**Background**

A small builder of joining machines makes ultrasonic welding cells to order for makers of plastic vehicle trim. Each customer welds 2 mm thick fittings by spot welds to a left-hand and a right-hand trim, each about 750 mm long. We need a two-station robotic ultrasonic welding cell, so that one operator can load one hand while the other is welded.

**Goals**

- Build 40 cells a year, at a works cost below €80,000 each without control cabinets.
- Weld with at least 200 N, within 1 mm of the taught spot.
- Change from one station to the other within 1.5 s.
- Carry 24 kg at the tool flange, centred up to 80 mm beyond its face and 80 mm off its axis, and reach at least 1.5 m to the wrist's centre, so that customers can refit the cell later.
- Present the top of the trim 900 to 1,150 mm above the floor.

**Constraints**

- The cell stands on 3.0 by 2.6 m of concrete floor, which may be drilled, and weighs at most 1,100 kg.
- Shop air is 0.5 MPa. The hall is dry.
- When the stop is pressed, the parts are released and the tool draws back.
- The three largest axes need mechanical limits that hold at full speed and rated load (ISO 10218-1).
- Customers' tools fit a 62 mm spigot with a 50 mm passage and eight M4 screws on a 56 mm circle. Their pedestals take four M16 screws on a 335 mm square.
- We build the robot ourselves round catalogue motors, reducers and bearings. Controller and fence are supplied separately.
- We have milling, turning, welding and assembly. Suppliers offer casting, forging, extrusion, sheet work, moulding, gear cutting, printing, coating and electronics.

## Design

**What the weld and the payload ask**

24 kg weighs 235 N, about as much as the weld presses. At the brief's offsets it lies hypot(180, 80) = 197 mm from the wrist's centre, which asks 46 N m of the wrist. Fully stretched it lies 1.78 m from the shoulder and asks 418 N m there. The arm's own links, estimated at 83 kg, add about 650 N m.

**Two fixed tables in a V**

A turntable would bring the parts to the robot, but it needs a seventh driven axis and a turning feed for air and signals. The waist can do that work, so both tables stand still and one arm serves them. This also saves the cost of a second arm.

In one straight line, with the arm in the same place, the far end of a trim would lie about 1.8 m from the waist. Splayed by 32° it lies about 1.3 m away. The links of 760 mm and hypot(200, 795) = 820 mm, with the shoulder 150 mm out, give 1,730 mm to the wrist's centre. That leaves room for the wrist to stand above the part. Tables at 635 mm and fixtures 400 mm high bring the trim to about 1,035 mm.

**One frame, held down under the arm**

Separate tables could shift against the arm and spoil the taught points. A solid floor plate 20 mm thick would weigh 2.7 × 2.3 × 0.02 × 7,850 = 975 kg alone. The frame is therefore welded from 60 mm square S235 tube with 4 mm walls, with 80 mm deep tube under the 15 mm table plates. Tubes are sawn and mitred, plates are cut by laser or plasma, and neither needs tooling.

Short of its end stops, the arm's worst stop tilts it with an estimated 4,130 N m. The legs stand 380 by 400 mm apart, so over the diagonal one leg is pulled with 4,130 / hypot(0.38, 0.4) = 7.5 kN. Four of the 13 feet are therefore anchored under the stand; their bought feet bear 10 kN upward.

**Six axes on catalogue drives**

Waist, shoulder and elbow use cycloidal reducers with their own main bearings, since these axes take the shocks. Roll, bend and flange use strain wave units, which are lighter. Every motor has a brake and an absolute encoder.

| Axis | Needed, N m | Rated, N m | Motor rpm at full speed |
|---|---|---|---|
| Shoulder | 1,070 | 1,600 | 4,465 of 4,500 |
| Elbow | 390 | 600 | 4,235 of 4,500 |
| Roll | 48 | 54 | 5,125 of 6,000 |
| Bend | 61 | 61 | 5,011 of 6,000 |
| Flange | 27 | 41 | 5,167 of 6,000 |

The wrist's figures come from the weld: 245 N acts up to hypot(160, 112) = 195 mm from the wrist's centre, and 112 mm from the flange's axis. The bend also takes the bevel pinion's reaction, so it needs up to 245 × 0.16 + 27 / 1.25 = 61 N m. That takes up all of its rating, though a spot weld of under a second may also draw on its 96 N m peak. Its belt has 24 teeth at the motor and 22 at the reducer. With the flange's 25 and 20 the motor would hold only 56 N m; so it gives 56 × (22 / 24) / (20 / 25) = 64, and the reducer's 61 is the limit. The waist carries no weight moment. Its 2,100 N m peak turns about 110 kg m² with the welding head on. A 113° change of station at 160°/s, to which its end stop holds it, then takes about 0.86 s.

Bend and flange motors could sit behind the elbow and drive through nested shafts, but those would fill the hollow forearm. They sit in the forearm instead, with a toothed belt in each cheek.

**Castings for the links**

Milled from solid, the lower arm alone would start as a block of some 80 kg. At 40 a year no die pays either, so the links are sand cast with 1.5° of draft and milled at their seats. Lower arm, elbow housing, forearm and wrist are A356. The lower arm's hollow section, 124 by 69 mm with walls of 9 to 12 mm, has a modulus of about 100 cm³, so the shoulder's full 4,000 N m peak gives about 40 MPa.

Base and turret are ductile iron. A stop pin in the base presses on 25 by 25 mm with 72 kN, or 115 MPa. The load acts about 22 mm above the middle of the seat, which raises the pressure at its mouth about sixfold. That is far too much for the aluminium, and even the iron may yield there. The pins therefore need deeper seats, in bosses that take room from the connector box, and so do the shoulder's in the turret, which take 75 kN at the same depth. The waist's peg sits in only 18 mm of the turret's rim, where its 36 kN gives 80 MPa and about seven times that at the mouth, so it needs a boss too. The depth of all these has to be worked out against the iron's yield and the room that plugs and battery board leave in the box, and that of the elbow's pins against the aluminium's yield and the pocket behind one of them.

**Limits that still leave a whole turn**

A fixed waist stop would cost part of the turn. A loose steel dog, carried along by a peg under the turret, gives ±180°. In a run-away it bends at about 24.7 × 22² / 4 × 430 MPa = 1,290 N m and is then replaced. Shoulder and elbow run into polyurethane on 25 mm pins.

**A slim head beside the flange**

A 20 kHz horn and booster would be half as long again as the 271 mm that they measure at 30 kHz, and would stand further from the wrist. The converter's 15 microns become 15 × 2.4 × 1.9 = 68 at the titanium horn. A 25 mm cylinder at 0.5 MPa gives 245 N over a 30 mm stroke. The stack is held at the booster's node and again 135 mm behind it. The head's 6061 plates are milled, since they carry the rail and the pins.

**Fixtures that come back to their place**

Each station has a cast base and a cast nest, both A356, and only the seats and the nest's crest are milled. A round and a diamond pin locate each joint. Clamps and pushers open by springs, so that a stop frees the part.

**Lines through moving joints**

The harness makes a loose turn in the base and rises through the waist, about 1,060 mm in all, and climbs outside the lower arm. It then lies loose for 656 mm on the roll axis, where ±200° is 305° a metre. The tool's lines make a 385 mm bow into the hollow flange. The motors' screened cables end in sealed plugs.

**Assembly and service**

The frame is welded, faced at the stand, painted, levelled and anchored. The arm goes up from base to wrist; at waist, shoulder, elbow and bend a pilot centres the link and pins clock it. The harness is laid in with its plugs on, and the covers follow. Then come the head and the fixtures. The encoder battery comes out with its own hatch. A picked shim sets the bevel pair's play.

**Check against the brief**

- Volume: the processes suit it, as none needs a die of its own; the hours for 40 a year have yet to be added up.
- Cost: not costed; castings, bought units and hours must be priced against the €80,000 before release. One arm for two stations, sand castings and a tube frame serve it.
- Welding force: met for short welds, which take up all of the bend's rating. 245 N less 10% for friction is 220 N, to which slide and stack add 23 N with the horn down.
- Weld position: to be tested. The bevel pair's 0.04 mm at 40 mm radius is 0.55 mm in all at the horn's tip, or 0.82 with 0.02 more from run-out and pitch, and the other joints add to it. The wind-up of the wrist's reducers under 245 N has to be worked out too.
- Station change: to be tested; 113 / 160 + 0.15 for speeding up and braking = 0.86 s on paper.
- Loading during welding: not yet met. Each table has its own clamps and valves, but a broken light curtain now opens them all and draws the horn back. Each table needs its own curtain that frees only its own clamps, and a controller that keeps the arm off the table being loaded; both must be settled with their suppliers.
- Payload: missed until roll and bend are cleared. At the worst offsets the bend needs 42 + 15 = 57 N m, and 2.9 × 9.81 × 0.069 = 2 more for an estimated 2.9 kg of wrist in front of its axis, against 61 rated. That is too close while the wrist's mass is a guess; it must be taken from the model. The other axes hold the full offsets, but the roll's 54 leaves only 54 - 46 - 2 = 6 N m over load and wrist. The two motors in the forearm take 2 × 1.6 × 9.81 × 0.068 = 2 of that, and the moment of the rest of the forearm about the roll's axis has yet to be worked out.
- Reach: met, 1,730 mm against 1,500.
- Height of the trim: met, about 1,035 mm, between 900 and 1,150.
- Floor area: met, 2,729 by 2,324 mm over the feet, on 3,000 by 2,600.
- Mass: met, 938 kg of 1,100.
- Release on a stop: met while air pressure lasts; the horn needs air to draw back. Without it the horn stays down, so the receiver needs a non-return valve, which isn't in the model yet.
- Mechanical limits: not yet met, and to be tested. The pins' seats are too shallow even with the welding head. At 197°/s the waist would bring about 1,000 J with 24 kg, and the dog would have to bend 44°. The waist's drive is therefore limited to 160°/s, which leaves 1,000 × (160 / 197)² = 660 J and 29°. The base must be checked round its stop pins after such a crash. The stops of shoulder and elbow are sized for the welding head only, and the speed that they bear with 24 kg has to be worked out. The shoulder's must also suit the anchored feet and the waist's bearing, which takes 4,900 N m in a stop: 75 kN at 141 mm would tilt the arm with 10,600 N m.
- Tool flange and pedestal: met, with spigot 62, passage 50 and eight M4 on 56 mm, and four holes for M16 on 335 mm.

Weak spots that remain:

- At the ends of travel the cables bend tighter than usual: an estimated 52 mm against 63 at the waist, and 45 against 108 at the elbow. Before release they need longer loops, or cables and conduit rated for these radii.
- The tool's lines keep the flange within half a turn of zero.
- The flange reducer's input runs at 6,458 of 6,500 rpm. It also turns with the bend, so the two cannot run at full speed together.
- The turret's pilot has 0.04 mm of play and must be gauged.
- The first forearm castings need a check for shrinkage.
- The horn is of grade 2 titanium at an estimated 100 MPa, so its life must be tested.
- The forearm is open below, so I claim no protection class.

**End stops still to be altered**

The model that follows still has the shallow pin seats, and shoulder and elbow at their faster speeds. No cell may be released before the seats and speeds are settled.

design.py (build123d, millimetres) builds the pieces and their assembly, and ends with product, the parts list, where each made piece names the folder of its shop programs. Its other words: bodies: what moves as one, the first standing still; joins: how the copies of a body hold; joints: a tree, each at 0 in the pose drawn; stops: copies that meet at the end of a range; loops: pins that close a linkage; couples: gears, screws, belts and cables; followers: pushed along until they touch; order: each copy with the way it comes from, and how far; show: about six seconds of the product at work; stands: false if it is held, hung or bolted down; mounted: what a wall, door or bench holds; yearly: how many are made in a year; spec: the ratings, loads, sizes and flows of such a product; drives: what moves each axis; tools: tool points with their payload; harnesses: wires and cables with their ends, holds and runs, cut to length. Part 1 of 6:

FILE: design.py
"""Two-station robotic ultrasonic welding cell: a 24 kg six-axis arm behind two fixture tables on one welded frame."""
import math
from collections import namedtuple
from contextlib import contextmanager
from functools import cache

from build123d import *


# ---------------------------------------------------------------- main sizes
# Each link has x forward, y to the arm's left and z up, with its origin on its own axis.
ARM_AT = (0, 1400, 500)  # middle of the arm's mounting face
SHOULDER_X, SHOULDER_Z = 150, 505
LOWER_ARM, ELBOW_RISE, FOREARM, WRIST = 760, 200, 795, 100
POSE = dict(waist=0, shoulder=-47, elbow=-19, roll=42, bend=54, flange=14)  # from lower arm upright, forearm level
# The elbow is counted between its two links; with the shoulder's travel it covers -170 to +240 against the horizon.
LIMITS = dict(waist=(-180, 180), shoulder=(-105, 155), elbow=(-86, 160), roll=(-200, 200), bend=(-150, 150), flange=(-455, 455))
# These are the bare arm's limits. The tables end the shoulder's way forward. The welding head turns right round at any bend from -70 to 90;
# it leaves the bend -120 to 120 where its horn points away from the forearm. To spare the head's lines, programs keep the flange within half a turn of zero.
# The controller keeps to all these limits. Two degrees past them, waist, shoulder and elbow meet their stops.

TUBE, DEEP_TUBE, TUBE_WALL = 60, 80, 4
FLOOR_GAP, FRONT_HALF, SPLAY = 100, 250, 32
TABLE_START, TABLE_LENGTH, TABLE_DEPTH, TABLE_PLATE, TABLE_TOP = 160, 1140, 690, 15, 635
DRAFT = 1.5  # degrees, on all sand castings, whose inside corners lack their fillets

PITCH = {3: 0.5, 4: 0.7, 5: 0.8, 6: 1, 8: 1.25, 10: 1.5, 12: 1.75, 16: 2}
TAP_DRILL = {3: 2.5, 4: 3.3, 5: 4.2, 6: 5, 8: 6.8, 10: 8.5, 12: 10.2, 16: 14}
CLEARANCE = {3: 3.4, 4: 4.5, 5: 5.5, 6: 6.6, 8: 9, 10: 11, 12: 13.5, 16: 18}
COUNTERBORE = {3: 6.5, 4: 8, 5: 10, 6: 11, 8: 14.5, 10: 17.5, 12: 20, 16: 30}
CAP_HEAD = {3: (5.5, 2.5), 4: (7, 3), 5: (8.5, 4), 6: (10, 5), 8: (13, 6), 10: (16, 8), 12: (18, 10), 16: (24, 14)}  # head, key
WASHER = {5: (5.3, 10, 1), 6: (6.4, 12, 1.6), 10: (10.5, 20, 2), 12: (13, 24, 2.5)}  # bore, outside, thickness
LEAD_IN, TIGHT, PRESS = 0.5, 0.02, 0.04  # chamfer of seats; interference at bearing rings, and in gears
ADD, CUT = Mode.ADD, Mode.SUBTRACT


# ---------------------------------------------------------------- planes and patterns
def level(z, x=0, y=0, way=1):
    return Plane((x, y, z), (1, 0, 0), (0, 0, way)).location


def across(y, x=0, z=0, way=-1):
    return Plane((x, y, z), (1, 0, 0), (0, way, 0)).location


def along(x, y=0, z=0, way=1):
    return Plane((x, y, z), (0, 1, 0), (way, 0, 0)).location


HOME, SIDE = Location(), across(0)


def polar(r, angle):
    return r * math.cos(math.radians(angle)), r * math.sin(math.radians(angle))


def ring_of(pcd, count, start=0):
    return tuple(polar(pcd / 2, start + 360 * k / count) for k in range(count))


def grid(xs, ys):
    return tuple((x, y) for x in xs for y in ys)


def square_of(dx, dy):
    return grid((-dx / 2, dx / 2), (-dy / 2, dy / 2))


def lean(height):
    return abs(height) * math.tan(math.radians(DRAFT))


# ---------------------------------------------------------------- sketches
def rounded(x0, x1, y0, y1, r):
    """The corner circles of a rounded rectangle."""
    return [(x0 + r, y0 + r, r), (x1 - r, y0 + r, r), (x1 - r, y1 - r, r), (x0 + r, y1 - r, r)]


def wrap(circles, inset=0):
    """A sketch of arcs and their tangents, anticlockwise round circles (x, y, r); a negative r is a hollow."""
    discs = [(Vector(x, y), r - inset) for x, y, r in circles]
    normals = []
    for (a, ra), (b, rb) in zip(discs, discs[1:] + discs[:1]):
        normals.append((b - a).normalized().rotate(Axis.Z, -math.degrees(math.acos((ra - rb) / (b - a).length))))
    edges = []
    for k, (a, r) in enumerate(discs):
        (b, rb), before, after = discs[(k + 1) % len(discs)], normals[k - 1], normals[k]
        if ((before - after) * r).length > 1e-6:
            edges.append(Edge.make_tangent_arc(a + before * r, before.rotate(Axis.Z, 90), a + after * r))
        edges.append(Edge.make_line(a + after * r, b + after * rb))
    return Face(Wire(edges))


def polygon(points):
    return Face(Wire.make_polygon(points))


def circle(d, x=0, y=0):
    return Face(Wire.make_circle(d / 2, Plane((x, y, 0))))


def slot(x, y, length, width, angle=0):
    reach = (length - width) / 2
    return Pos(x, y) * Rot(0, 0, angle) * wrap([(-reach, 0, width / 2), (reach, 0, width / 2)])


def pierced(face, *windows):
    return Face(face.outer_wire(), [w.outer_wire() for w in windows])


# ---------------------------------------------------------------- features, used inside BuildPart
def pad(sketch, z0, z1, at=HOME, mode=ADD):
    """Extrudes a sketch from z0 to z1 of the plane at."""
    extrude(at * Pos(0, 0, z0) * sketch, z1 - z0, dir=Plane(at).z_dir, mode=mode)


def disc(d, z0, z1, at=HOME, mode=ADD):
    pad(circle(d), z0, z1, at, mode)


def block(x0, x1, y0, y1, z0, z1, at=HOME, mode=ADD):
    pad(polygon([(x0, y0), (x1, y0), (x1, y1), (x0, y1)]), z0, z1, at, mode)


def spun(profile, at=HOME, mode=ADD):
    """Revolves a profile of (r, z) about the z axis of at."""
    revolve(at * SIDE * polygon(profile), Axis(at.position, Plane(at).z_dir), mode=mode)


def seat(d, depth, at):
    """Bores a seat below the plane at, with its lead-in."""
    r = d / 2
    spun([(0, 0), (r + LEAD_IN, 0), (r, -LEAD_IN), (r, -depth), (0, -depth)], at, CUT)


def lofted(levels, inset=0, at=HOME, ruled=False):
    """A solid through outlines (z, circles)."""
    return Solid.make_loft([(at * Pos(0, 0, z) * wrap(circles, inset)).outer_wire() for z, circles in levels], ruled)


def drafted(circles, z0, z1, at=HOME, inset=0, edge=0):
    """A prism that narrows by the draft from z0 to z1, its far edge rounded."""
    wires = [(Pos(0, 0, z) * wrap(circles, inset + lean(z - z0))).outer_wire() for z in (z0, z1)]
    solid = Solid.make_loft(wires, True)
    if edge:
        solid = solid.fillet(edge, solid.faces().sort_by(Axis.Z)[-1 if z1 > z0 else 0].edges())
    return at * solid


def parted(circles, below, above, at=HOME, inset=0, edge=0):
    """A prism with draft both ways from the parting plane at."""
    return drafted(circles, 0, above, at, inset, edge).fuse(drafted(circles, 0, below, at, inset, edge))


def handed(shape, side, plane=Plane.YZ):
    return shape if side > 0 else mirror(shape, plane, mode=Mode.PRIVATE)


def crowned(sketch, at, parting, thick):
    """A prism on a plane that stands square to the parting plane. It is thickest there, so that its end draws."""
    out, pull = Plane(at).z_dir, Plane(parting).z_dir
    ridge = at.position + pull * (parting.position - at.position).dot(pull) + out * thick
    solid = Solid.extrude(at * sketch, out * (thick + 1))
    for way in (1, -1):
        solid = solid.split(Plane(ridge, z_dir=out + pull * way * lean(1)), Keep.BOTTOM)
    return solid


# ---------------------------------------------------------------- holes and screwed joints
# Holes: the mouths lie on the plane at, whose z points out of the metal.
Holes = namedtuple("Holes", "at spots d depth kind through", defaults=("drill", False))
# Bolts: at is the joint face, whose z points to the heads; these bear grip above it, a washer included.
Bolts = namedtuple("Bolts", "at spots m grip length head washer", defaults=("Screw", False))
CENTRE = ((0, 0),)


def tapped(bolts, through=0, place=HOME):
    """The threads of a joint, in the piece that lies at place."""
    depth = through or math.ceil(bolts.length - bolts.grip + 1.5 * PITCH[bolts.m])
    return [Holes(place.inverse() * bolts.at, bolts.spots, bolts.m, depth, "tap", bool(through))]


def clear(bolts, thick=0, place=HOME):
    """The clearance holes of a joint, counterbored where the piece is thicker than the grip."""
    thick = thick or bolts.grip
    top = place.inverse() * bolts.at * Pos(0, 0, thick)
    d, washer = (WASHER[bolts.m][1] + 2, WASHER[bolts.m][2]) if bolts.washer else (COUNTERBORE[bolts.m], 0)
    sunk = [Holes(top, bolts.spots, d, thick - bolts.grip + washer, "flat")] if thick > bolts.grip else []
    return sunk + [Holes(top, bolts.spots, CLEARANCE[bolts.m], thick, "drill", True)]


def zero_mark(at, d=3):
    """One of two dimples that meet at an axis's zero. They give the motor's turn, and its encoder the rest"""
    return Holes(at, CENTRE, d, d)


def pilot_size(holes):
    return TAP_DRILL[holes.d] if holes.kind == "tap" else holes.d - 0.2 if holes.kind == "ream" else holes.d


def drilled_depth(holes):
    return holes.depth + (0 if holes.through else 2 * PITCH[holes.d] if holes.kind == "tap" else 1 if holes.kind == "ream" else 0)


def drill(patterns):
    for holes in patterns:
        bit = Solid.make_cylinder(holes.d / 2, holes.depth, Plane.XY.offset(-holes.depth))
        if (depth := drilled_depth(holes)) > holes.depth:
            bit = bit.fuse(Solid.make_cylinder(pilot_size(holes) / 2, depth, Plane.XY.offset(-depth)))
        add([holes.at * Pos(x, y) * bit for x, y in holes.spots], mode=CUT)


def cut_holes(bolts):
    """The clearance holes of a joint, as windows of a sketch."""
    return [circle(CLEARANCE[bolts.m], x, y) for x, y in bolts.spots]


# ---------------------------------------------------------------- families of simple pieces
def plate(sketch, thick, holes=()):
    with BuildPart() as piece:
        extrude(sketch, thick, dir=(0, 0, 1))
        drill(holes)
    return piece.part


def turned(profile, holes=()):
    with BuildPart() as piece:
        spun(profile)
        drill(holes)
    return piece.part


def ring(bore, outside, z0, z1):
    return [(bore / 2, z0), (outside / 2, z0), (outside / 2, z1), (bore / 2, z1)]


def broken(profile, edge=LEAD_IN):
    """An anticlockwise profile of (r, z) with its square outside corners chamfered."""
    points, out = [Vector(*p) for p in profile], []
    for a, b, c in zip(points[-1:] + points, points, points[1:] + points[:1]):
        come, go = (b - a).normalized(), (c - b).normalized()
        out += [b - come * edge, b + go * edge] if come.cross(go).Z > 0.99 and b.X > 0 else [b]
    return [(p.X, p.Y) for p in out]


# A folded sheet: the web lies on z = 0. Each flange (side, reach, sketch) stands up square on the web's edge that lies
# reach from the origin in the direction side; its sketch has x along that edge and y upward from the end of the bend.
# over: the degrees by which the flange of a side is bent past square.
Folded = namedtuple("Folded", "thick radius web flanges over", defaults=({},))


def flange_span(sketch):
    xs = [v.X for v in sketch.vertices() if abs(v.Y) < 1e-6]
    return min(xs), max(xs)


def folded(sheet, holes=()):
    t, r = sheet.thick, sheet.radius
    with BuildPart() as piece:
        extrude(sheet.web, t, dir=(0, 0, 1))
        for side, reach, sketch in sheet.flanges:
            edge = Rot(0, 0, side - 90) * Pos(0, reach)
            x0, x1 = flange_span(sketch)
            hinge, over = Plane(edge * Pos(0, 0, t + r)), sheet.over.get(side, 0)
            revolve(edge * SIDE * polygon([(x0, 0), (x1, 0), (x1, t), (x0, t)]), Axis(hinge.origin, hinge.x_dir), 90 + over)
            pad(sketch, 0, t, hinge.location * Rot(over, 0, 0) * across(r + t))
        drill(holes)
    return piece.part


def oblong(x0, x1, y0, y1, r=0):
    return wrap(rounded(x0, x1, y0, y1, r))


def leaf(x0, x1, height, r=3):
    """A flange with its free corners rounded."""
    return wrap([(x0, 0, 0), (x1, 0, 0), (x1 - r, height - r, r), (x0 + r, height - r, r)])


def channel(length, width, height, thick, windows=(), front=(), back=()):
    """A U along x, by its outside sizes."""
    half, wall = width / 2 - 2 * thick, leaf(-length / 2, length / 2, height - 2 * thick)
    web = pierced(oblong(-length / 2, length / 2, -half, half), *windows)
    return Folded(thick, thick, web, [(-90, half, pierced(wall, *front)), (90, half, pierced(wall, *back))])


# ---------------------------------------------------------------- teeth and keys
PRESSURE_ANGLE, BACKLASH = 20, 0.1
Spur = namedtuple("Spur", "module teeth z0 z1")
KEYS = {14: (5, 2), 22: (6, 2.5), 62: (8, 2.5), 80: (12, 3)}  # shaft: key's width, and its height above the shaft


def gap_flank(module, teeth, low, high, steps):
    """One flank of a tooth gap that lies on +x, from low to high modules off the pitch circle."""
    angle, pitch_r = math.radians(PRESSURE_ANGLE), module * teeth / 2
    points = []
    for k in range(steps + 1):
        r = pitch_r + module * (low + (high - low) * k / steps)
        roll = math.acos(min(1, pitch_r * math.cos(angle) / r))
        half = (math.pi * module / 2 + BACKLASH) / (2 * pitch_r) - (math.tan(angle) - angle) + (math.tan(roll) - roll)
        points.append((r * math.cos(half), r * math.sin(half)))
    return points


def cut_teeth(gear):
    upper = [Vector(*p) for p in gap_flank(gear.module, gear.teeth, -1.25, 1.2, 7)]
    lower = [Vector(p.X, -p.Y) for p in upper]
    gap = Face(Wire([Edge.make_spline(lower), Edge.make_line(lower[-1], upper[-1]), Edge.make_spline(upper[::-1]), Edge.make_line(upper[0], lower[0])]))
    gaps = [Pos(0, 0, gear.z0) * Rot(0, 0, 360 * (k + 0.5) / gear.teeth) * gap for k in range(gear.teeth)]
    extrude(Sketch(gaps), gear.z1 - gear.z0, dir=(0, 0, 1), mode=CUT)


def key(shaft, z0, z1):
    width, height = KEYS[shaft]
    block(shaft / 2 - 1, shaft / 2 + height, -width / 2, width / 2, z0, z1)


def keyway_depth(shaft):
    return shaft / 2 + KEYS[shaft][1] + 0.3


def keyway(shaft, z0, z1):
    block(0, keyway_depth(shaft), -KEYS[shaft][0] / 2, KEYS[shaft][0] / 2, z0, z1, mode=CUT)


def hexagon(flats):
    return polygon(ring_of(flats / math.cos(math.radians(30)), 6))


# ================================================================ standard parts
def make_screw(m, length):
    head, socket = CAP_HEAD[m]
    with BuildPart() as screw:
        spun([(0, -length), (m / 2 - 0.4, -length), (m / 2, 0.4 - length), (m / 2, 0), (head / 2, 0), (head / 2, 0.9 * m), (head / 2 - 0.1 * m, m), (0, m)])
        pad(hexagon(socket), 0.45 * m, m, mode=CUT)
    return screw.part


def make_button_screw(m, length):
    with BuildPart() as screw:
        spun([(0, -length), (m / 2 - 0.4, -length), (m / 2, 0.4 - length), (m / 2, 0), (0.95 * m, 0), (0.95 * m, 0.1 * m), (0.75 * m, 0.36 * m), (0.42 * m, 0.55 * m), (0, 0.55 * m)])
        pad(hexagon(0.62 * m), 0.2 * m, m, mode=CUT)
    return screw.part


def make_set_screw(m, length):
    with BuildPart() as screw:
        spun(broken(ring(0, m, -length, 0)))
        pad(hexagon(m / 2), -2, 0, mode=CUT)
    return screw.part


def make_dowel(d, length):
    return turned(broken(ring(0, d, 0, length)))


def make_washer(m):
    bore, outside, thick = WASHER[m]
    return turned(ring(bore, outside, 0, thick))


def make_o_ring(bore, cord):
    with BuildPart() as seal:
        Torus((bore + cord) / 2, cord / 2)
    return seal.part


def make_nut(m, flats, height):
    return plate(pierced(hexagon(flats), circle(m)), height)


Spacer = namedtuple("Spacer", "m flats length stud")
TIE_POST, STAY_POST, BOARD_SPACER = Spacer(6, 10, 60, 8), Spacer(8, 13, 200, 12), Spacer(3, 5.5, 10, 3)


def make_spacer(size):
    with BuildPart() as spacer:
        pad(hexagon(size.flats), 0, size.length)
        disc(size.m, -size.stud, 0)
        disc(size.m, size.length - 7, size.length, mode=CUT)
    return spacer.part


def make_grease_nipple():
    with BuildPart() as nipple:
        spun([(0, -5), (3, -5), (3, 3), (2.2, 6), (3.25, 8), (2, 11), (0, 11)])
        pad(hexagon(8), 0, 3)
    return nipple.part


def make_earth_stud():
    with BuildPart() as stud:
        spun(broken(ring(0, 6, -8, 13)))
        for z0, z1 in ((0, EARTH_COLLAR), (EARTH_COLLAR + 2, EARTH_COLLAR + 7)):
            pad(hexagon(10), z0, z1)
    return stud.part


def push_in_grommet(bore, hole, length):
    neck, lip = hole / 2 + 0.3, hole / 2 + 2
    return turned(broken([(bore / 2, -length), (neck, -length), (neck, 0), (lip, 0), (lip, 2), (bore / 2, 2)]))


MOUNT_HEIGHT, EARTH_COLLAR = 7, 3


def make_tie_mount():
    with BuildPart() as mount:
        pad(oblong(-14, 14, -14, 14, 2), 0, 2)
        block(-3, 3, -6, 6, 2, MOUNT_HEIGHT)
        block(-3, 3, -3.5, 3.5, 2, MOUNT_HEIGHT - 2, mode=CUT)
    return mount.part


# A split block clamp for corrugated conduit; the conduit runs along y.
Clamp = namedtuple("Clamp", "bore length width height span m")
BIG_CLAMP, SMALL_CLAMP = Clamp(31, 66, 30, 44, 50, 6), Clamp(16.6, 40, 16, 24, 28, 4)


def clamp_bolts(size, at, length, over=0):
    return Bolts(at, grid((-size.span / 2, size.span / 2), (0,)), size.m, size.height + over, length)


def make_conduit_clamp(size):
    with BuildPart() as clamp:
        pad(oblong(-size.length / 2, size.length / 2, -size.width / 2, size.width / 2, 4), 0, size.height)
        disc(size.bore, -size.width, size.width, across(0, 0, size.height / 2), CUT)
        drill(clear(clamp_bolts(size, HOME, 0)))
    return clamp.part


# ================================================================ servo motors
# The mounting face lies on z = 0, the keyed shaft points to +z and the two sockets to -y.
Motor = namedtuple("Motor", "side corner length encoder flange pcd m pilot spigot shaft reach boss sockets cord")
SHOULDER_MOTOR = Motor(130, 166, 190, 42, 12, 145, 8, 110, 6, 22, 45, 8, ((25, -122), (-25, -122)), 2)
MAIN_MOTOR = Motor(130, 166, 153, 42, 12, 145, 8, 110, 6, 22, 45, 8, ((25, -85), (-25, -85)), 2)
WRIST_MOTOR = Motor(60, 80, 125, 20, 6, 70, 5, 50, 3, 14, 30, 0, ((0, -22), (0, -76)), 1.5)
CAP_SPOTS = ring_of(104, 4, 45)  # threads in the large motors' rear shield
SEAM = 0.5
GLAND = {2: (2.7, 1.5), 1.5: (2, 1.1)}  # O-ring's cord: width and depth
Spigot = namedtuple("Spigot", "pilot cord")  # what an O-ring lies round; a Motor has the same two sizes


def motor_bolts(motor, at, length):
    return Bolts(at * Rot(180, 0, 0), ring_of(motor.pcd, 4, 45), motor.m, motor.flange, length)


def sealed_seat(spigot, depth, at):
    """Bores a seat in the wall of a grease room, with the gland of an O-ring round its mouth."""
    width, step_down = GLAND[spigot.cord]
    disc(spigot.pilot + 2 * width, -step_down, 0, at, CUT)
    seat(spigot.pilot, depth - step_down, at * Pos(0, 0, -step_down))


def motor_rooms(motor):
    """The case's bore, and the z of its rear face, the brake's two ends and the winding's front."""
    rear = motor.encoder - motor.length
    return 0.78 * motor.side, rear, rear + 12, rear + 36, -motor.flange - 2


def make_motor_case(motor):
    bore, rear, brake0, brake1, front = motor_rooms(motor)
    half = motor.side / 2
    with BuildPart() as case:
        block(-half, half, -half, half, rear, 0)
        disc(motor.corner, rear, 0, mode=Mode.INTERSECT)
        inner = motor.pcd / 2 / math.sqrt(2) - COUNTERBORE[motor.m] / 2
        for turn in range(0, 360, 90):
            pad(oblong(inner, motor.side, inner, motor.side, motor.m / 2 + 1), rear, -motor.flange, Rot(0, 0, turn), CUT)
        for z in (brake0, brake1):  # the seams of the rear shield and the brake's housing
            pad(pierced(circle(2 * motor.side), oblong(SEAM - half, half - SEAM, SEAM - half, half - SEAM)), z - SEAM, z + SEAM, mode=CUT)
        spun(broken(ring(0, motor.pilot - 0.04, -2, motor.spigot)))
        disc(bore, brake0, front, mode=CUT)
        disc(motor.shaft + 3.06, rear, motor.spigot, mode=CUT)
        drill(clear(motor_bolts(motor, HOME, 0)))
        if motor.boss:
            for (x, z), d in zip(motor.sockets, (26, 20)):
                disc(d, 0, motor.boss, across(-half, x, z))
            drill([Holes(level(rear, way=-1), CAP_SPOTS, 4, 9, "tap")])
    return case.part


def make_motor_stator(motor):
    bore, _, _, brake1, front = motor_rooms(motor)
    return turned(broken(ring(0.55 * bore + 1, bore, brake1 + 2, front), 3))


def make_motor_rotor(motor):
    bore, rear, _, brake1, front = motor_rooms(motor)
    with BuildPart() as rotor:
        spun(broken(ring(0, motor.shaft, rear - 8, motor.reach)))
        disc(motor.shaft + 3, rear, motor.spigot)
        disc(0.55 * bore, brake1 + 0.1, front - 0.1)
        disc(0.4 * motor.side, rear - 8, rear - 6)  # the encoder's code disc
        key(motor.shaft, motor.reach - motor.shaft - 4, motor.reach - 1)
    return rotor.part


def make_motor_brake(motor):
    bore, _, brake0, brake1, _ = motor_rooms(motor)
    return turned(broken(ring(motor.shaft + 3.2, bore, brake0, brake1)))


def make_motor_encoder(motor):
    rear, d = motor.encoder - motor.length, 0.68 * motor.side
    with BuildPart() as encoder:
        disc(d, -motor.length, rear)
        fillet(encoder.edges().sort_by(Axis.Z)[0], motor.encoder / 5)
        if motor.boss:  # four screws stand in flutes of the cap, and its end is ribbed
            flutes = level(rear - 24, way=-1)
            for k, spot in enumerate(ring_of(d - 12, 4, 45)):
                pad(Rot(0, 0, 45 + 90 * k) * slot(d / 2, 0, 23, 11), 0, motor.encoder, flutes, CUT)
                pad(Pos(*spot) * pierced(circle(CAP_HEAD[4][0]), hexagon(CAP_HEAD[4][1])), 0, 4, flutes)
            for y in range(-16, 17, 8):
                pad(slot(0, y, 44, 4), -motor.length, 1.5 - motor.length, mode=CUT)
        disc(d - 6, rear - 10, rear, mode=CUT)
    return encoder.part


# ================================================================ reducers
# The flange seats on z = 0, the body goes depth below it, and the output face lies at z = face.
Reducer = namedtuple("Reducer", "outside flange body depth pcd count m output face out_spots out_m hub bore pin")
WAIST_GROUPS = tuple(polar(76, group + step) for group in (8, 101, -101) for step in (-15, 0, 15))
WAIST_UNIT = Reducer(250, 30, 210, 32, 230, 14, 10, 186, 37, WAIST_GROUPS, 12, 80, 68, polar(76, 55))
SHOULDER_UNIT = Reducer(236, 31, 190, 40, 213, 16, 10, 160, 38, ring_of(128, 12, 15), 12, 36, 0, (40, 0))
ELBOW_UNIT = Reducer(184, 24, 148, 36, 166, 12, 8, 120, 31, ring_of(96, 8, 22.5), 10, 36, 0, (30, 0))
ROLL_UNIT = Reducer(156, 12, 124, 34, 140, 12, 5, 110, 22, ring_of(72, 8, 22.5), 6, 62, 54, None)
RING_PINS, RING_PIN, ECCENTRIC, MAIN_BEARING, PILOT_PLAY = 40, 6, 1.2, (14, 10), 0.12
LINK_DOWEL, TUBE_SEAL = (10, 24), (60, 72, 8)  # a diamond pin clocks a link on its carrier's pilot; the seal runs on the waist's centre tube
GEAR_STUB = 24  # the hollow input stands so far over the output face


def case_bolts(unit, at, length):
    return Bolts(at, ring_of(unit.pcd, unit.count, 180 / unit.count), unit.m, unit.flange - unit.m - 0.5, length)


def output_bolts(unit, at, grip, length, washer=False):
    return Bolts(at * Pos(0, 0, unit.face), unit.out_spots, unit.out_m, grip, length, washer=washer)


def dowel_hole(unit, bolts):
    """In the link that the bolts hold on the unit."""
    return Holes(bolts.at * Pos(*unit.pin) * Rot(180, 0, 0), CENTRE, LINK_DOWEL[0], LINK_DOWEL[1] / 2 + 2, "ream")


def output_threads(unit):
    return [Holes(level(unit.face), unit.out_spots, unit.out_m, 1.7 * unit.out_m, "tap")]


def cycloid_rooms(unit):
    """The case's bore radius, and the z between which the discs run."""
    return unit.output / 2 + 5, MAIN_BEARING[1] + 1 - unit.depth, unit.flange - 9 - MAIN_BEARING[1]


def carrier_posts(unit):
    """The pitch circle and diameter of the posts that join the carrier's two plates."""
    outer = unit.output / 2 - 12
    return outer + unit.hub / 2, (outer - unit.hub / 2) / 2


def reducer_shell(unit):
    spun(broken([(0, -unit.depth), ((unit.body - PILOT_PLAY) / 2, -unit.depth), ((unit.body - PILOT_PLAY) / 2, 0), (unit.outside / 2, 0), (unit.outside / 2, unit.flange), (0, unit.flange)]))
    spun(ring(unit.body - 3.2, unit.body + 1, -7.4, -4.6), mode=CUT)  # O-ring groove
    drill(clear(case_bolts(unit, HOME, 0), unit.flange))


def make_reducer_o_ring(unit):
    with BuildPart() as seal:
        with Locations((0, 0, -6)):
            Torus(unit.body / 2 - 0.6, 1)
    return seal.part


def make_reducer_case(unit):
    r, low, high = cycloid_rooms(unit)
    with BuildPart() as case:
        reducer_shell(unit)
        disc(2 * r, -unit.depth, unit.flange, mode=CUT)
        with BuildSketch(Plane.XY.offset(low)):
            with PolarLocations(r, RING_PINS, 180 / RING_PINS):
                Circle(RING_PIN / 2)
        extrude(amount=high - low)
    return case.part


def make_reducer_bearing(unit):
    r, (section, width) = cycloid_rooms(unit)[0], MAIN_BEARING
    with BuildPart() as bearing:
        spun(broken(ring(2 * (r - section), 2 * r, 0, width)))
        for z in (0, width - 1):
            spun(ring(2 * (r - section) + 8, 2 * r - 8, z, z + 1), mode=CUT)
    return bearing.part


def make_lip_seal(shaft, outside, width):
    a, b, lip = shaft / 2, outside / 2 + 0.15, shaft / 2 - 0.6
    return turned([(lip, 0), (a + 1, 0), (a + 1.8, width - 1.5), (b - 1.2, width - 1.5), (b - 1.2, 0), (b, 0), (b, width), (a + 0.8, width), (lip, 1)])


def make_reducer_carrier(unit):
    (r, low, high), (section, width) = cycloid_rooms(unit), MAIN_BEARING
    pcd, post = carrier_posts(unit)
    with BuildPart() as carrier:
        spun(broken(ring(0, unit.output - 0.04, high + width + 0.05, unit.face)))
        disc(2 * (r - section) - 0.06, high, high + width + 1)
        disc(2 * (r - section) - 0.06, -unit.depth, low)
        disc(2 * (r - section) + 6, -unit.depth, low - width - 0.05)
        for x, y in ring_of(pcd, 6):
            disc(post, low, high, Pos(x, y))
        disc(unit.hub + 0.06, -unit.depth, unit.face, mode=CUT)
        drill([*output_threads(unit), Holes(level(unit.face), [unit.pin], LINK_DOWEL[0], LINK_DOWEL[1] / 2)])
    return carrier.part


def make_reducer_disc(unit):
    r, low, high = cycloid_rooms(unit)
    pcd, post = carrier_posts(unit)
    mean, count = r - RING_PIN / 2 - 2 * ECCENTRIC - 0.3, 4 * (RING_PINS - 1)
    wave = [Vector(ECCENTRIC, 0) + Vector(*polar(mean + ECCENTRIC * (0, 1, 0, -1)[k % 4], 360 * k / count)) for k in range(count + 1)]
    lobes = Face(Wire([Edge.make_three_point_arc(*wave[k:k + 3]) for k in range(0, count, 2)]))
    windows = [circle(post + 2 * ECCENTRIC, x + ECCENTRIC, y) for x, y in ring_of(pcd, 6)]
    return plate(pierced(lobes, circle(unit.hub + 4.1), *windows), (high - low) / 2 - 0.2)


def make_reducer_input(unit):
    _, low, high = cycloid_rooms(unit)
    with BuildPart() as shaft:
        disc(unit.hub + 4, low + 0.1, high - 0.1)
        if unit.bore:
            top = unit.face + GEAR_STUB
            spun(broken(ring(0, unit.hub, -unit.depth, top)))
            key(unit.hub, top - 16, top - 2)
            disc(unit.bore, -unit.depth, top, mode=CUT)
        else:
            disc(unit.hub, -unit.depth - 10, high + 10)
            seat(MAIN_MOTOR.shaft, 39, level(-unit.depth - 10, way=-1))
            keyway(MAIN_MOTOR.shaft, -unit.depth - 10, 29 - unit.depth)
    return shaft.part


# The roll unit: a hollow strain wave gear whose output runs in crossed rollers and carries the centre tube.
PASSAGE, ROLL_TUBE, ROLL_STUB = 50, 160, 56


def make_roll_reducer_case():
    unit = ROLL_UNIT
    with BuildPart() as case:
        reducer_shell(unit)
        spun([(0, -unit.depth), (unit.hub / 2 + 0.03, -unit.depth), (unit.hub / 2 + 0.03, -30), (42, -30), (42, -6), (55.03, -6), (55.03, -2), (59, 2), (55.03, 6), (55.03, unit.flange), (0, unit.flange)], mode=CUT)
    return case.part


def make_roll_reducer_output():
    unit, r = ROLL_UNIT, ROLL_UNIT.output / 2 - 0.02
    profile = [(PASSAGE / 2, -ROLL_TUBE), (26.5, -ROLL_TUBE), (26.5, 0), (40.5, 0), (40.5, -28), (41.5, -28), (41.5, -5), (r, -5), (r, -1.98), (58.93, 2), (r, 5.98),
               (r, unit.face - LEAD_IN), (r - LEAD_IN, unit.face), (PASSAGE / 2, unit.face)]
    return turned(profile, output_threads(unit))


def make_roll_reducer_input():
    unit = ROLL_UNIT
    with BuildPart() as generator:
        spun(broken(ring(unit.bore, unit.hub, -ROLL_STUB, -0.1)))
        spun(ring(unit.hub - 2, 80.9, -29.9, -16))
        key(unit.hub, 2 - ROLL_STUB, 16 - ROLL_STUB)
    return generator.part


# The flat strain wave units of the wrist: flange on z = 0, output below it, input shaft above.
FLAT_OUTSIDE, FLAT_FLANGE, FLAT_BODY, FLAT_DEPTH, FLAT_OUTPUT, FLAT_FACE, FLAT_SHAFT = 96, 8, 76, 7, 70, 18, 23
FLAT_BOLTS = Bolts(HOME, ring_of(86, 8, 22.5), 4, 3.5, 10)
FLAT_SPOTS = ring_of(32, 6, 30)
FLAT_THREADS = [Holes(level(-FLAT_FACE, way=-1), FLAT_SPOTS, 5, 9, "tap", True)]
BEND_DOWEL, BEND_DOWEL_DEPTH, FLAT_PINS = (6, 16), 7, ring_of(54, 2, 90)


def make_flat_reducer_case():
    r = FLAT_OUTPUT / 2 + 0.05
    profile = [(r, -FLAT_DEPTH), (FLAT_BODY / 2 - 0.5, -FLAT_DEPTH), (FLAT_BODY / 2 - 0.02, 0.5 - FLAT_DEPTH), (FLAT_BODY / 2 - 0.02, 0), (FLAT_OUTSIDE / 2, 0), (FLAT_OUTSIDE / 2, FLAT_FLANGE),
               (7.03, FLAT_FLANGE), (7.03, 5), (26.5, 5), (26.5, -1), (r, -1), (r, -2.5), (r + 1.5, -4), (r, -5.5)]
    return turned(profile, clear(FLAT_BOLTS, FLAT_FLANGE))


def make_flat_reducer_output():
    r = FLAT_OUTPUT / 2
    profile = [(0, 3 - FLAT_FACE), (10, 3 - FLAT_FACE), (10, -FLAT_FACE), (r - LEAD_IN, -FLAT_FACE), (r - 0.02, LEAD_IN - FLAT_FACE), (r - 0.02, -5.5), (r + 1.48, -4), (r, -2.52), (r, -1.5),
               (26, -1.5), (26, 4.5), (25.2, 4.5), (25.2, -7), (0, -7)]
    return turned(profile, [*FLAT_THREADS, Holes(level(-FLAT_FACE, way=-1), FLAT_PINS, BEND_DOWEL[0], BEND_DOWEL_DEPTH)])


def make_flat_reducer_input():
    with BuildPart() as generator:
        spun(broken(ring(0, WRIST_MOTOR.shaft, -6.9, FLAT_SHAFT)))
        disc(50.3, -2, 4.9)
        key(WRIST_MOTOR.shaft, FLAT_FLANGE + 3, FLAT_SHAFT - 1)
    return generator.part


# ================================================================ bearings, belts and pulleys
Bearing = namedtuple("Bearing", "bore outside width")
ROLL_BEARING, FORK_BEARING, FLANGE_BEARING = Bearing(60, 78, 10), Bearing(70, 90, 10), Bearing(70, 100, 13)


def make_outer_ring(size):
    r, w = (size.bore + size.outside) / 4, size.width
    return turned(broken([(r + 1.5, 0), (size.outside / 2, 0), (size.outside / 2, w), (r + 1.5, w)], 0.3) + [(r + 1.5, w / 2 + 1.5), (r + 3, w / 2), (r + 1.5, w / 2 - 1.5)])


def make_inner_ring(size):
    """Drawn with the track of its rolling elements."""
    r, w = (size.bore + size.outside) / 4, size.width
    return turned(broken([(r - 1, w), (size.bore / 2, w), (size.bore / 2, 0), (r - 1, 0)], 0.3) + [(r - 1, w / 2 - 3.95), (r + 2.95, w / 2), (r - 1, w / 2 + 3.95)])


BELT_PITCH, BELT_WIDTH, PULLEY_WIDTH = 5, 10, 13  # T5
BEND_BELT, FLANGE_BELT = 780, 940
BEND_TEETH, FLANGE_TEETH = (24, 22), (25, 20)  # at the motor and at the reducer
BELT_TEETH = {BEND_BELT: BEND_TEETH, FLANGE_BELT: FLANGE_TEETH}


def pulley_radii(length):
    """The pitch radii at the motor and at the reducer, for the belt of that length."""
    return [teeth * BELT_PITCH / math.tau for teeth in BELT_TEETH[length]]


def belt_span(length):
    motor_r, reducer_r = pulley_radii(length)
    straight = length - math.pi * (motor_r + reducer_r)
    return (straight + math.sqrt(straight ** 2 - 8 * (motor_r - reducer_r) ** 2)) / 4


def make_belt(length):
    """The reducer's pulley turns about the origin."""
    span, (motor_r, reducer_r) = belt_span(length), pulley_radii(length)
    wheels = [(0, 0, reducer_r), (span, 0, motor_r)]
    slope = math.degrees(math.asin((motor_r - reducer_r) / span))
    with BuildPart() as belt:
        pad(pierced(wrap(wheels, -0.5), wrap(wheels, 0.5)), 0, BELT_WIDTH)
        for way in (1, -1):
            tooth = polygon([(x, way * (reducer_r - drop)) for x, drop in ((-1.4, 0.3), (-0.9, 1.7), (0.9, 1.7), (1.4, 0.3))])
            teeth = [Rot(0, 0, way * slope) * Pos(s, 0) * tooth for s in range(15, int(span) - 12, BELT_PITCH)]
            extrude(Sketch(teeth), BELT_WIDTH, dir=(0, 0, 1))
    return belt.part


PULLEY_SCREW = 6  # a set screw opposite the key, sunk under the teeth
PULLEY_SCREW_AT = along(-WRIST_MOTOR.shaft / 2 - PULLEY_SCREW, 0, PULLEY_WIDTH / 2, -1)
PULLEY_THREAD = [Holes(PULLEY_SCREW_AT * Pos(0, 0, 7), CENTRE, 4, PULLEY_SCREW + 8, "tap", True)]


def make_pulley(teeth):
    r = teeth * BELT_PITCH / math.tau - 0.5
    groove = polygon([(r + 0.3, -1.6), (r + 0.3, 1.6), (r - 1.4, 0.9), (r - 1.4, -0.9)])
    with BuildPart() as pulley:
        disc(2 * r, 1, PULLEY_WIDTH - 1)
        extrude(Sketch([Rot(0, 0, 360 * k / teeth) * groove for k in range(teeth)]), PULLEY_WIDTH, dir=(0, 0, 1), mode=CUT)
        for z in (0, PULLEY_WIDTH - 1):
            disc(2 * r + 4, z, z + 1)
        seat(WRIST_MOTOR.shaft + 0.02, PULLEY_WIDTH, level(0, way=-1))
        keyway(WRIST_MOTOR.shaft, 0, PULLEY_WIDTH)
        drill(PULLEY_THREAD)
    return pulley.part


# ================================================================ base
BASE_SQUARE, BASE_FOOT, BASE_DRUM, BASE_TOP, BASE_WALL = 375, 24, 384, 163, 13
BASE_BACK, BOX_WIDTH, BOX_TOP = -310, 292, 135  # connector box
BOX_WINDOW = rounded(-125, 125, 22, 112, 12)
WAIST_SEAT, BASE_HUB, BASE_RECESS = 133, 82, 254
# The reducer's seat is blind. Its cast floor shuts the grease room, with a lip seal on the centre tube and a drain through a rib
SUMP_FLOOR, FLOOR_HOLE, DRAIN_Z, DRAIN_RIB = 95, 64, 99, 22
WAIST_DRAIN = across(lean(DRAIN_Z - DRAIN_RIB / 2) - BASE_DRUM / 2, 0, DRAIN_Z)
DRAIN_HOLES = [Holes(WAIST_DRAIN, CENTRE, TAP_DRILL[8], (BASE_DRUM - WAIST_UNIT.body) / 2, "drill", True), Holes(WAIST_DRAIN, CENTRE, 8, 12, "tap")]
WAIST_SEAL, SEAL_STEP = 320, 6  # seat of a V-ring VL, which is fitted 8 wide
WAIST_AT = level(WAIST_SEAT)
BASE_BOLTS = Bolts(HOME, square_of(335, 335), 16, BASE_FOOT - 2, 45)  # the arm's mounting face: 4 x 18 on 335
BASE_DOWELS = grid((-130, 130), (-170,))
WAIST_CASE_BOLTS = case_bolts(WAIST_UNIT, WAIST_AT, 35)
PANEL_AT, PANEL = along(BASE_BACK, 0, 67, -1), 5
PANEL_BOLTS = Bolts(PANEL_AT, grid((-128, 0, 128), (-55, 55)), 5, PANEL, 12, "Button screw")
BASE_POST = level(BASE_HUB, -130, 0, -1)
KNOCK_OUTS = Holes(WAIST_AT, ring_of(WAIST_UNIT.pcd, WAIST_UNIT.count)[::4], TAP_DRILL[8], WAIST_SEAT - BASE_HUB, "drill", True)  # to drive the reducer out
KNOCK_OUT_PLUGS = Holes(level(BASE_HUB, way=-1), tuple((x, -y) for x, y in KNOCK_OUTS.spots), 8, 12, "tap")
# All stops are solid pins, pressed into reamed holes. Each has a puller's thread, whose core hole vents the seat
STOP_PIN, STOP_PIN_LENGTH, PULLER, BUFFER, OVERRUN = 25, 50, 10, 36, 2
# A peg under the turret's rim takes the dog along until that meets one of two buffers, so the waist has its whole turn.
# At full speed the dog bends over its buffer at 1290 N m and takes the 660 J of the arm stretched with 24 kg in 30 degrees, and is then renewed.
# That holds the peg to 36 kN and the buffer's pin to 72 kN; a pin shears at 240 kN
DOG_X, DOG_LENGTH, DOG_HALF, DOG_EYE, DOG_THICK, DOG_SEAT, DOG_BACKING = -282, 79, 11, 21, 24.7, 137, 36
DOG_BORE, DOG_PIN_HEIGHT, PEG_R, PEG_DROP = STOP_PIN + 0.2, 25, 207, 15
PEG_AT_STOP = Vector(*polar(PEG_R, 180 - OVERRUN)) - (DOG_X, 0)
DOG_SWING = round(math.degrees(math.atan2(PEG_AT_STOP.Y, PEG_AT_STOP.X) + math.asin((DOG_HALF + STOP_PIN / 2) / PEG_AT_STOP.length)), 1)
DOG_AT, DOG_PAD = level(DOG_SEAT, DOG_X), rounded(DOG_X - 24, DOG_X + 42, -64, 64, 10)
DOG_BUFFERS = tuple(tuple(Vector(DOG_BACKING, way * (DOG_HALF + BUFFER / 2)).rotate(Axis.Z, way * DOG_SWING))[:2] for way in (-1, 1))
DOG_WASHER = (10.5, 30, 2.5)
DOG_BOLT = Bolts(DOG_AT * Pos(0, 0, DOG_PIN_HEIGHT), CENTRE, PULLER, DOG_WASHER[2], 16)
WAIST_MARK = Rot(0, 0, 90)
BASE_HOLES = [*clear(BASE_BOLTS, BASE_FOOT + 1), KNOCK_OUTS, Holes(level(0, way=-1), grid((-130, 130), (170,)), 12, BASE_FOOT, "ream", True),
              *tapped(WAIST_CASE_BOLTS), *tapped(PANEL_BOLTS), Holes(BASE_POST, CENTRE, 6, 10, "tap"), KNOCK_OUT_PLUGS, *DRAIN_HOLES]
DOG_HOLES = [Holes(DOG_AT, CENTRE + DOG_BUFFERS, STOP_PIN, STOP_PIN_LENGTH - DOG_PIN_HEIGHT, "ream", True), zero_mark(WAIST_MARK * along(BASE_DRUM / 2 - lean(148), 0, 150))]


@cache
def base_skin():
    half, r = BASE_SQUARE / 2, BASE_DRUM / 2
    with BuildPart() as skin:
        spun([(0, 0), (r, 0), (r - lean(BASE_TOP), BASE_TOP), (0, BASE_TOP)], Rot(0, 0, 180))
        add(drafted(rounded(-half, half, -half, half, 18), 0, BASE_FOOT, edge=3))
        add(drafted(rounded(BASE_BACK - 6, -60, -BOX_WIDTH / 2, BOX_WIDTH / 2, 14), 0, BOX_TOP, edge=5))
        add(drafted(DOG_PAD, BOX_TOP - 1, DOG_SEAT + 2))
    return skin.part


@cache
def base_room():
    r, bore, neck = BASE_DRUM / 2 - BASE_WALL, WAIST_UNIT.body / 2 - 4, FLOOR_HOLE / 2 - 4
    section = [(0, -30, 0), (r + 1, -30, 0), (r - 12, 132, 8), (150, 132, 8), (138, BASE_HUB + 3, -3), (neck, BASE_HUB, 0), (neck, SUMP_FLOOR + 3, 0), (bore, SUMP_FLOOR + 3, 0),
               (bore, WAIST_SEAT + 3, 0), (BASE_RECESS / 2 - 3, WAIST_SEAT + 3, 0), (BASE_RECESS / 2 - 5, BASE_TOP + 30, 0), (0, BASE_TOP + 30, 0)]
    with BuildPart() as room:
        revolve(SIDE * wrap(section), Axis.Z)
        pad(wrap(BOX_WINDOW), BASE_BACK - 30, -145, along(0))
        pad(oblong(-DRAIN_RIB / 2, DRAIN_RIB / 2, DRAIN_Z - DRAIN_RIB / 2, BASE_TOP, 8), BASE_RECESS / 2 + 5, BASE_DRUM / 2, SIDE, CUT)
    return room.part


def make_base():
    with BuildPart() as base:
        add(base_skin())
        add(base_room(), mode=CUT)
        block(BASE_BACK - 20, BASE_BACK, -BOX_WIDTH, BOX_WIDTH, 0, BASE_TOP, mode=CUT)
        pad(wrap(DOG_PAD, -1), DOG_SEAT, BASE_TOP, mode=CUT)
        spun(ring(WAIST_SEAL, BASE_DRUM + 10, BASE_TOP - SEAL_STEP, BASE_TOP), mode=CUT)
        seat(BASE_RECESS, BASE_TOP - WAIST_SEAT, level(BASE_TOP))
        seat(WAIST_UNIT.body, WAIST_SEAT - SUMP_FLOOR, WAIST_AT)
        seat(*TUBE_SEAL[1:], level(SUMP_FLOOR))
        disc(FLOOR_HOLE, BASE_HUB, SUMP_FLOOR, mode=CUT)
        drill(BASE_HOLES + DOG_HOLES)
    return base.part


def make_waist_seal():
    r = WAIST_SEAL / 2
    return turned([(r, 0), (r + 7, 0), (r + 7, 4.5), (r + 3, 5), (r + 11, 8.6), (r + 8, 8.6), (r, SEAL_STEP)])


DOG_PLAN = wrap([(0, 0, DOG_EYE), (25, -DOG_HALF - 12, -12), (DOG_LENGTH, 0, DOG_HALF), (25, DOG_HALF + 12, -12)])
STOP_PIN_PROFILE = broken(ring(0, STOP_PIN + PRESS, -STOP_PIN_LENGTH, 0), 1)
STOP_PIN_HOLES = [Holes(HOME, CENTRE, TAP_DRILL[PULLER], STOP_PIN_LENGTH, "drill", True), Holes(HOME, CENTRE, PULLER, 17, "tap")]


def make_stop_dog():
    with BuildPart() as dog:
        extrude(DOG_PLAN, DOG_THICK, dir=(0, 0, 1))
        seat(DOG_BORE, DOG_THICK, level(0, way=-1))
    return dog.part


def make_stop_pin():
    return turned(STOP_PIN_PROFILE, STOP_PIN_HOLES)


def make_dog_washer():
    return turned(ring(*DOG_WASHER[:2], 0, DOG_WASHER[2]))


# Shoulder and elbow each have two stop pins in a polyurethane bumper, which a lug of the lower arm meets
Buffers = namedtuple("Buffers", "at spots height")
BUFFER_BORE, BUFFER_HEIGHT, LUG_HALF = STOP_PIN - 0.6, 20, 20


def lug_angles(joint, lug_angle):
    """Where the lug meets its stops, if it lies at lug_angle at the joint's zero."""
    return [lug_angle - end - math.copysign(OVERRUN, end) for end in LIMITS[joint]]


def buffer_pins(joint, at, r, lug_angle, reach, height):
    """The pins stand on the plane at, r from the joint's axis and reach from the lug's face."""
    beyond = round(math.degrees(math.asin((LUG_HALF + reach) / r)), 1)
    return Buffers(at, tuple(polar(r, angle + way * beyond) for angle, way in zip(lug_angles(joint, lug_angle), (1, -1))), height)


def pin_holes(buffers):
    return Holes(buffers.at, buffers.spots, STOP_PIN, STOP_PIN_LENGTH - buffers.height, "ream")


def make_buffer_sleeve():
    return turned(broken(ring(BUFFER_BORE, BUFFER, 0, BUFFER_HEIGHT), 1))


# The connector plate and what it carries
SOCKET_X, SOCKET_WINDOW = (95, 42), (35, 82)  # bulkhead housings of size 16B, with M4 on 32 x 103
SOCKET_BOLTS = [Bolts(level(PANEL, x), square_of(32, 103), 4, 4, 8) for x in SOCKET_X]
RF_SPOT, AIR_SPOT, BULKHEAD_HOLE = (0, -22), (0, 22), 12.2
BOARD, BOARD_THICK, BOARD_X = (84, 60), 1.6, -68
BOARD_SPOTS, HOLDER_PEGS = square_of(BOARD[0] - 8, BOARD[1] - 8), ((-23.25, 23), (23.25, 11))
BOARD_FOOT, PLATE_EARTH = level(0, way=-1), level(0, sum(SOCKET_X) / 2, -36, -1)
HATCH_AT = level(PANEL, BOARD_X)  # the battery board comes out with its hatch
HATCH_BOLTS = Bolts(HOME, square_of(88, 80), 4, 3, 8, "Button screw")
BATTERY_HATCH = pierced(oblong(-52, 52, -46, 46, 5), *cut_holes(HATCH_BOLTS))
BATTERY_HATCH_HOLES = [Holes(BOARD_FOOT, BOARD_SPOTS, 3, HATCH_BOLTS.grip, "tap", True)]
CONNECTOR_PLATE = pierced(oblong(-136, 136, -62, 62, 6), *cut_holes(PANEL_BOLTS), circle(BULKHEAD_HOLE, *RF_SPOT), circle(BULKHEAD_HOLE, *AIR_SPOT),
                          oblong(BOARD_X - BOARD[0] / 2 - 3, BOARD_X + BOARD[0] / 2 + 3, -BOARD[1] / 2 - 3, BOARD[1] / 2 + 3, 3),
                          *[oblong(x - SOCKET_WINDOW[0] / 2, x + SOCKET_WINDOW[0] / 2, -SOCKET_WINDOW[1] / 2, SOCKET_WINDOW[1] / 2, 2) for x in SOCKET_X])
CONNECTOR_PLATE_HOLES = [*(h for bolts in (*SOCKET_BOLTS, HATCH_BOLTS._replace(at=HATCH_AT)) for h in tapped(bolts, PANEL)), Holes(PLATE_EARTH, CENTRE, 6, PANEL, "tap", True)]


def make_connector_plate():
    return plate(CONNECTOR_PLATE, PANEL, CONNECTOR_PLATE_HOLES)


def make_battery_hatch():
    return plate(BATTERY_HATCH, HATCH_BOLTS.grip, BATTERY_HATCH_HOLES)


def make_socket_housing():
    with BuildPart() as housing:
        pad(oblong(-21.5, 21.5, -56.5, 56.5, 4), 0, SOCKET_BOLTS[0].grip)
        pad(oblong(-21.5, 21.5, -46.5, 46.5, 4), 0, 28)
        disc(6, -25, 25, along(0, 0, 16))
        block(-16, 16, -39, 39, 0, 28, mode=CUT)
        block(-19, 19, -39, 39, 0, 3, mode=CUT)
        drill(clear(SOCKET_BOLTS[0]._replace(at=HOME)))
    return housing.part


def make_socket_insert(columns, rows):
    with BuildPart() as insert:
        block(-16, 16, -39, 39, PANEL - 15, 22)
        block(-19, 19, -39, 39, 0, 3)
        drill([Holes(level(22), grid(*([span * ((k + 0.5) / count - 0.5) for k in range(count)] for span, count in ((24, columns), (66, rows)))), 2.5, 8)])
    return insert.part

def make_bulkhead(inner, outer):
    with BuildPart() as bulkhead:
        disc(inner, -14, PANEL)
        disc(outer, PANEL, PANEL + 14)
        disc(12, -8, PANEL)
        pad(hexagon(16), PANEL, PANEL + 3)
        disc(4, -14, PANEL + 14, mode=CUT)
    return bulkhead.part


def make_bulkhead_nut():
    return plate(pierced(hexagon(16), circle(12)), 3)


def make_battery_board():
    holes = [circle(3.2, *p) for p in BOARD_SPOTS] + [circle(2.6, *p) for p in HOLDER_PEGS]
    return plate(pierced(oblong(-BOARD[0] / 2, BOARD[0] / 2, -BOARD[1] / 2, BOARD[1] / 2), *holes), BOARD_THICK)


# ================================================================ turret, in the base's frame
RIM, RIM_Z0, RIM_Z1, DECK, TUB_TOP = 458, 165, 183, 222, 280
TURRET_PLAN = [(50, 0, 141), (-62, 0, 141)]
TUB_WALL, LUG_TOP = 15, 212
CHEEK_R, CHEEK_OUT, CHEEK_IN = 128, -100, -42
COWL = [(274, 14, 180, -131, 131, 126, 126), (335, 16, 207, -99, 104, 70, 100), (420, 18, 248, -95, 55, 40, 70),
        (505, 20, 273, -94, 6, 26, 40), (580, 54, 246, -92, -38, 20, 22)]  # z, back, front, right, left, and the two front radii
COWL_WALL, MOTOR_ROOM = 13, 176
WAIST_GEAR, WAIST_PINION = Spur(2, 60, 0, 16), Spur(2, 40, 0, 18)
WAIST_MOTOR_X = -WAIST_GEAR.module * (WAIST_GEAR.teeth + WAIST_PINION.teeth) / 2
WAIST_FACE = WAIST_SEAT + WAIST_UNIT.face
GEAR_ROOM, GEAR_ROOM_DEPTH, CENTRE_TUBE = 130, GEAR_STUB + 4, 66
# The pinion's room is blind, and an O-ring on the reducer's output face shuts the gear room; the V-ring only keeps dirt out
PINION_ROOM_FLOOR, GEAR_Z = WAIST_FACE + 4, WAIST_FACE + GEAR_STUB - WAIST_GEAR.z1 - 1
FACE_RING, FACE_GROOVE = (172, 2), 3
FACE_RING_MIDDLE, FACE_GROOVE_DEPTH = sum(FACE_RING), GLAND[FACE_RING[1]][1]
WAIST_MOTOR_AT = level(DECK - 1, WAIST_MOTOR_X, way=-1) * Rot(0, 0, 180)
SHOULDER_AT = across(CHEEK_OUT, SHOULDER_X, SHOULDER_Z)
SHOULDER_MOTOR_AT = across(CHEEK_IN, SHOULDER_X, SHOULDER_Z) * Rot(0, 0, -90)
WAIST_OUT_BOLTS = output_bolts(WAIST_UNIT, WAIST_AT, DECK - 1 - WAIST_FACE, 70)
WAIST_MOTOR_BOLTS = motor_bolts(MAIN_MOTOR, WAIST_MOTOR_AT, 25)
SHOULDER_CASE_BOLTS = case_bolts(SHOULDER_UNIT, SHOULDER_AT, 35)
SHOULDER_MOTOR_BOLTS = motor_bolts(SHOULDER_MOTOR, SHOULDER_MOTOR_AT, 25)
CARRIER_AT = level(LUG_TOP, 0, -172)
CARRIER_BOLTS = Bolts(CARRIER_AT, grid((-55, 20, 55), (0,)), 6, 6, 16)
TURRET_POST, MAST_POST = level(DECK - 1, -32, -105), across(CHEEK_IN, 36, 470, 1)
SHIPPING_HOLES = Holes(across(TURRET_PLAN[0][2], -6, 250, 1), square_of(90, 32), 8, TUB_WALL + 3, "tap", True)  # for the shipping bracket
# The shoulder's bumper lies over both pins, with 40 of polyurethane before each. It takes the stretched arm's 470 J in about 26, at 75 kN
BUMPER_R, BUMPER_HALF, BUMPER_REACH, BUMPER_THICK, PIN_BOSS, SHOULDER_LUG = 141, 21, 40 + STOP_PIN / 2, 25, 48, 90
SHOULDER_BUFFERS = buffer_pins("shoulder", SHOULDER_AT, BUMPER_R, SHOULDER_LUG, BUMPER_REACH, BUMPER_THICK)
PEG_HOLE = Holes(level(RIM_Z0, PEG_R, way=-1), CENTRE, STOP_PIN, RIM_Z1 - RIM_Z0, "ream", True)
STOP_PEG_PROFILE = broken(ring(0, STOP_PIN + PRESS, -PEG_HOLE.depth, PEG_DROP))
# Each grease room has a nipple, and a plug that is taken out to let the old grease go
WAIST_NIPPLE, SHOULDER_VENT = level(DECK - 1, -10, 48), across(CHEEK_IN, SHOULDER_X, SHOULDER_Z + 76, 1)
TURRET_HOLES = [Holes(level(DECK), (*WAIST_GROUPS, *(tuple(at.position)[:2] for at in (TURRET_POST, WAIST_NIPPLE))), 25, 1, "flat"), *clear(WAIST_OUT_BOLTS),
                *tapped(WAIST_MOTOR_BOLTS), *tapped(SHOULDER_CASE_BOLTS), *tapped(SHOULDER_MOTOR_BOLTS, 16),
                *tapped(CARRIER_BOLTS), Holes(TURRET_POST, CENTRE, 6, 10, "tap"), Holes(SHOULDER_VENT, CENTRE, 6, 16, "tap", True),
                Holes(WAIST_NIPPLE, CENTRE, TAP_DRILL[6], DECK - 1 - WAIST_FACE - GEAR_ROOM_DEPTH, "drill", True), Holes(WAIST_NIPPLE, CENTRE, 6, 8, "tap"),
                Holes(MAST_POST, CENTRE, 6, 10, "tap"), pin_holes(SHOULDER_BUFFERS), PEG_HOLE, SHIPPING_HOLES]
TURRET_MARKS = [zero_mark(WAIST_MARK * along(RIM / 2, 0, RIM_Z0 + 6)), zero_mark(level(SHOULDER_Z + CHEEK_R, SHOULDER_X, CHEEK_OUT + 6))]


def cowl_section(back, front, right, left, r_right, r_left, r_back=8):
    return [(back + r_back, right + r_back, r_back), (front - r_right, right + r_right, r_right), (front - r_left, left - r_left, r_left), (back + r_back, left - r_back, r_back)]


@cache
def turret_casting():
    with BuildPart() as casting:
        add(lofted([(z, cowl_section(*row)) for z, *row in COWL]))
        add(lofted([(z - 2 * (k == 0), cowl_section(-40, *row[1:], 20)) for k, (z, *row) in enumerate(COWL[:4])], COWL_WALL), mode=CUT)
        disc(MOTOR_ROOM, -250, 0, across(CHEEK_IN - 4, SHOULDER_X, SHOULDER_Z), CUT)
        pad(wrap([(-60, 330, 30), (40, 360, 60), (80, 660, 20), (-60, 660, 20)]), -250, 0, across(CHEEK_IN - 4), CUT)
        disc(2 * CHEEK_R, 0, CHEEK_IN - CHEEK_OUT, SHOULDER_MOTOR_AT)
        for spot in SHOULDER_BUFFERS.spots:
            disc(PIN_BOSS, -38, 0, SHOULDER_AT * Pos(*spot))
        add(drafted(TURRET_PLAN, RIM_Z1 - 2, TUB_TOP, edge=4).cut(drafted(TURRET_PLAN, TUB_TOP + 1, DECK, inset=TUB_WALL, edge=4)))
        r = RIM / 2
        revolve(SIDE * wrap([(0, RIM_Z0, 0), (r, RIM_Z0, 0), (r - 4.5, RIM_Z1 - 4, 4), (0, RIM_Z1, 0)]), Axis.Z)
        add(drafted(rounded(-72, 72, -194, 194, 20), RIM_Z1 - 1, LUG_TOP + 2))
        pad(oblong(-30, 30, DECK + 2, DECK + 40, 10), 150, 220, along(0), CUT)  # front window
        pad(oblong(-42, 12, DECK + 8, TUB_TOP + 30, 20), 110, 160, SIDE, CUT)  # the harness leaves here
    return casting.part


def make_turret():
    with BuildPart() as turret:
        add(turret_casting())
        seat(WAIST_UNIT.output, WAIST_FACE - RIM_Z0, level(RIM_Z0, way=-1))
        seat(GEAR_ROOM, GEAR_ROOM_DEPTH, level(WAIST_FACE, way=-1))
        disc(CENTRE_TUBE, RIM_Z0, DECK, mode=CUT)
        disc(MAIN_MOTOR.corner + 4, -10, 0, WAIST_MOTOR_AT, CUT)
        sealed_seat(MAIN_MOTOR, DECK - 1 - PINION_ROOM_FLOOR, WAIST_MOTOR_BOLTS.at)
        spun(ring(FACE_RING_MIDDLE - FACE_GROOVE, FACE_RING_MIDDLE + FACE_GROOVE, 0, FACE_GROOVE_DEPTH), level(WAIST_FACE), CUT)
        seat(SHOULDER_UNIT.body, SHOULDER_UNIT.depth + 2, SHOULDER_AT)
        sealed_seat(SHOULDER_MOTOR, 20, SHOULDER_MOTOR_BOLTS.at)
        block(-90, 90, -40, 22, 0, 4, CARRIER_AT, CUT)
        drill([*TURRET_HOLES, *TURRET_MARKS, dowel_hole(WAIST_UNIT, WAIST_OUT_BOLTS)])
    return turret.part


def make_stop_peg():
    return turned(STOP_PEG_PROFILE)


def bumper_plan(joint, lug_angle, middle, buffers):
    """An arc over both pins, whose ends lie flat against the lug."""
    first, last = lug_angles(joint, lug_angle)
    arcs = []
    for r in (middle - BUMPER_HALF, middle + BUMPER_HALF):
        half = math.degrees(math.asin(LUG_HALF / r))
        arcs.append([polar(r, angle) for angle in (first + half, (first + last) / 2 + 180, last - half)])
    inner, outer = arcs
    arc = Face(Wire([Edge.make_three_point_arc(*outer), Edge.make_line(outer[2], inner[2]), Edge.make_three_point_arc(*inner[::-1]), Edge.make_line(inner[0], outer[0])]))
    return pierced(arc, *[circle(BUFFER_BORE, *spot) for spot in buffers.spots])


BUMPER_PLAN = bumper_plan("shoulder", SHOULDER_LUG, BUMPER_R, SHOULDER_BUFFERS)


def make_shoulder_bumper():
    return plate(BUMPER_PLAN, BUMPER_THICK)


WAIST_GEAR_BORE = WAIST_UNIT.hub - PRESS
WAIST_GEAR_PROFILE = broken(ring(WAIST_GEAR_BORE, WAIST_GEAR.module * (WAIST_GEAR.teeth + 2), WAIST_GEAR.z0, WAIST_GEAR.z1))
WAIST_PINION_HUB, WAIST_PINION_LENGTH = 42, 38
WAIST_PINION_HOLES = [Holes(along(-WAIST_PINION_HUB / 2, 0, 29, -1), CENTRE, 6, 11, "tap", True)]
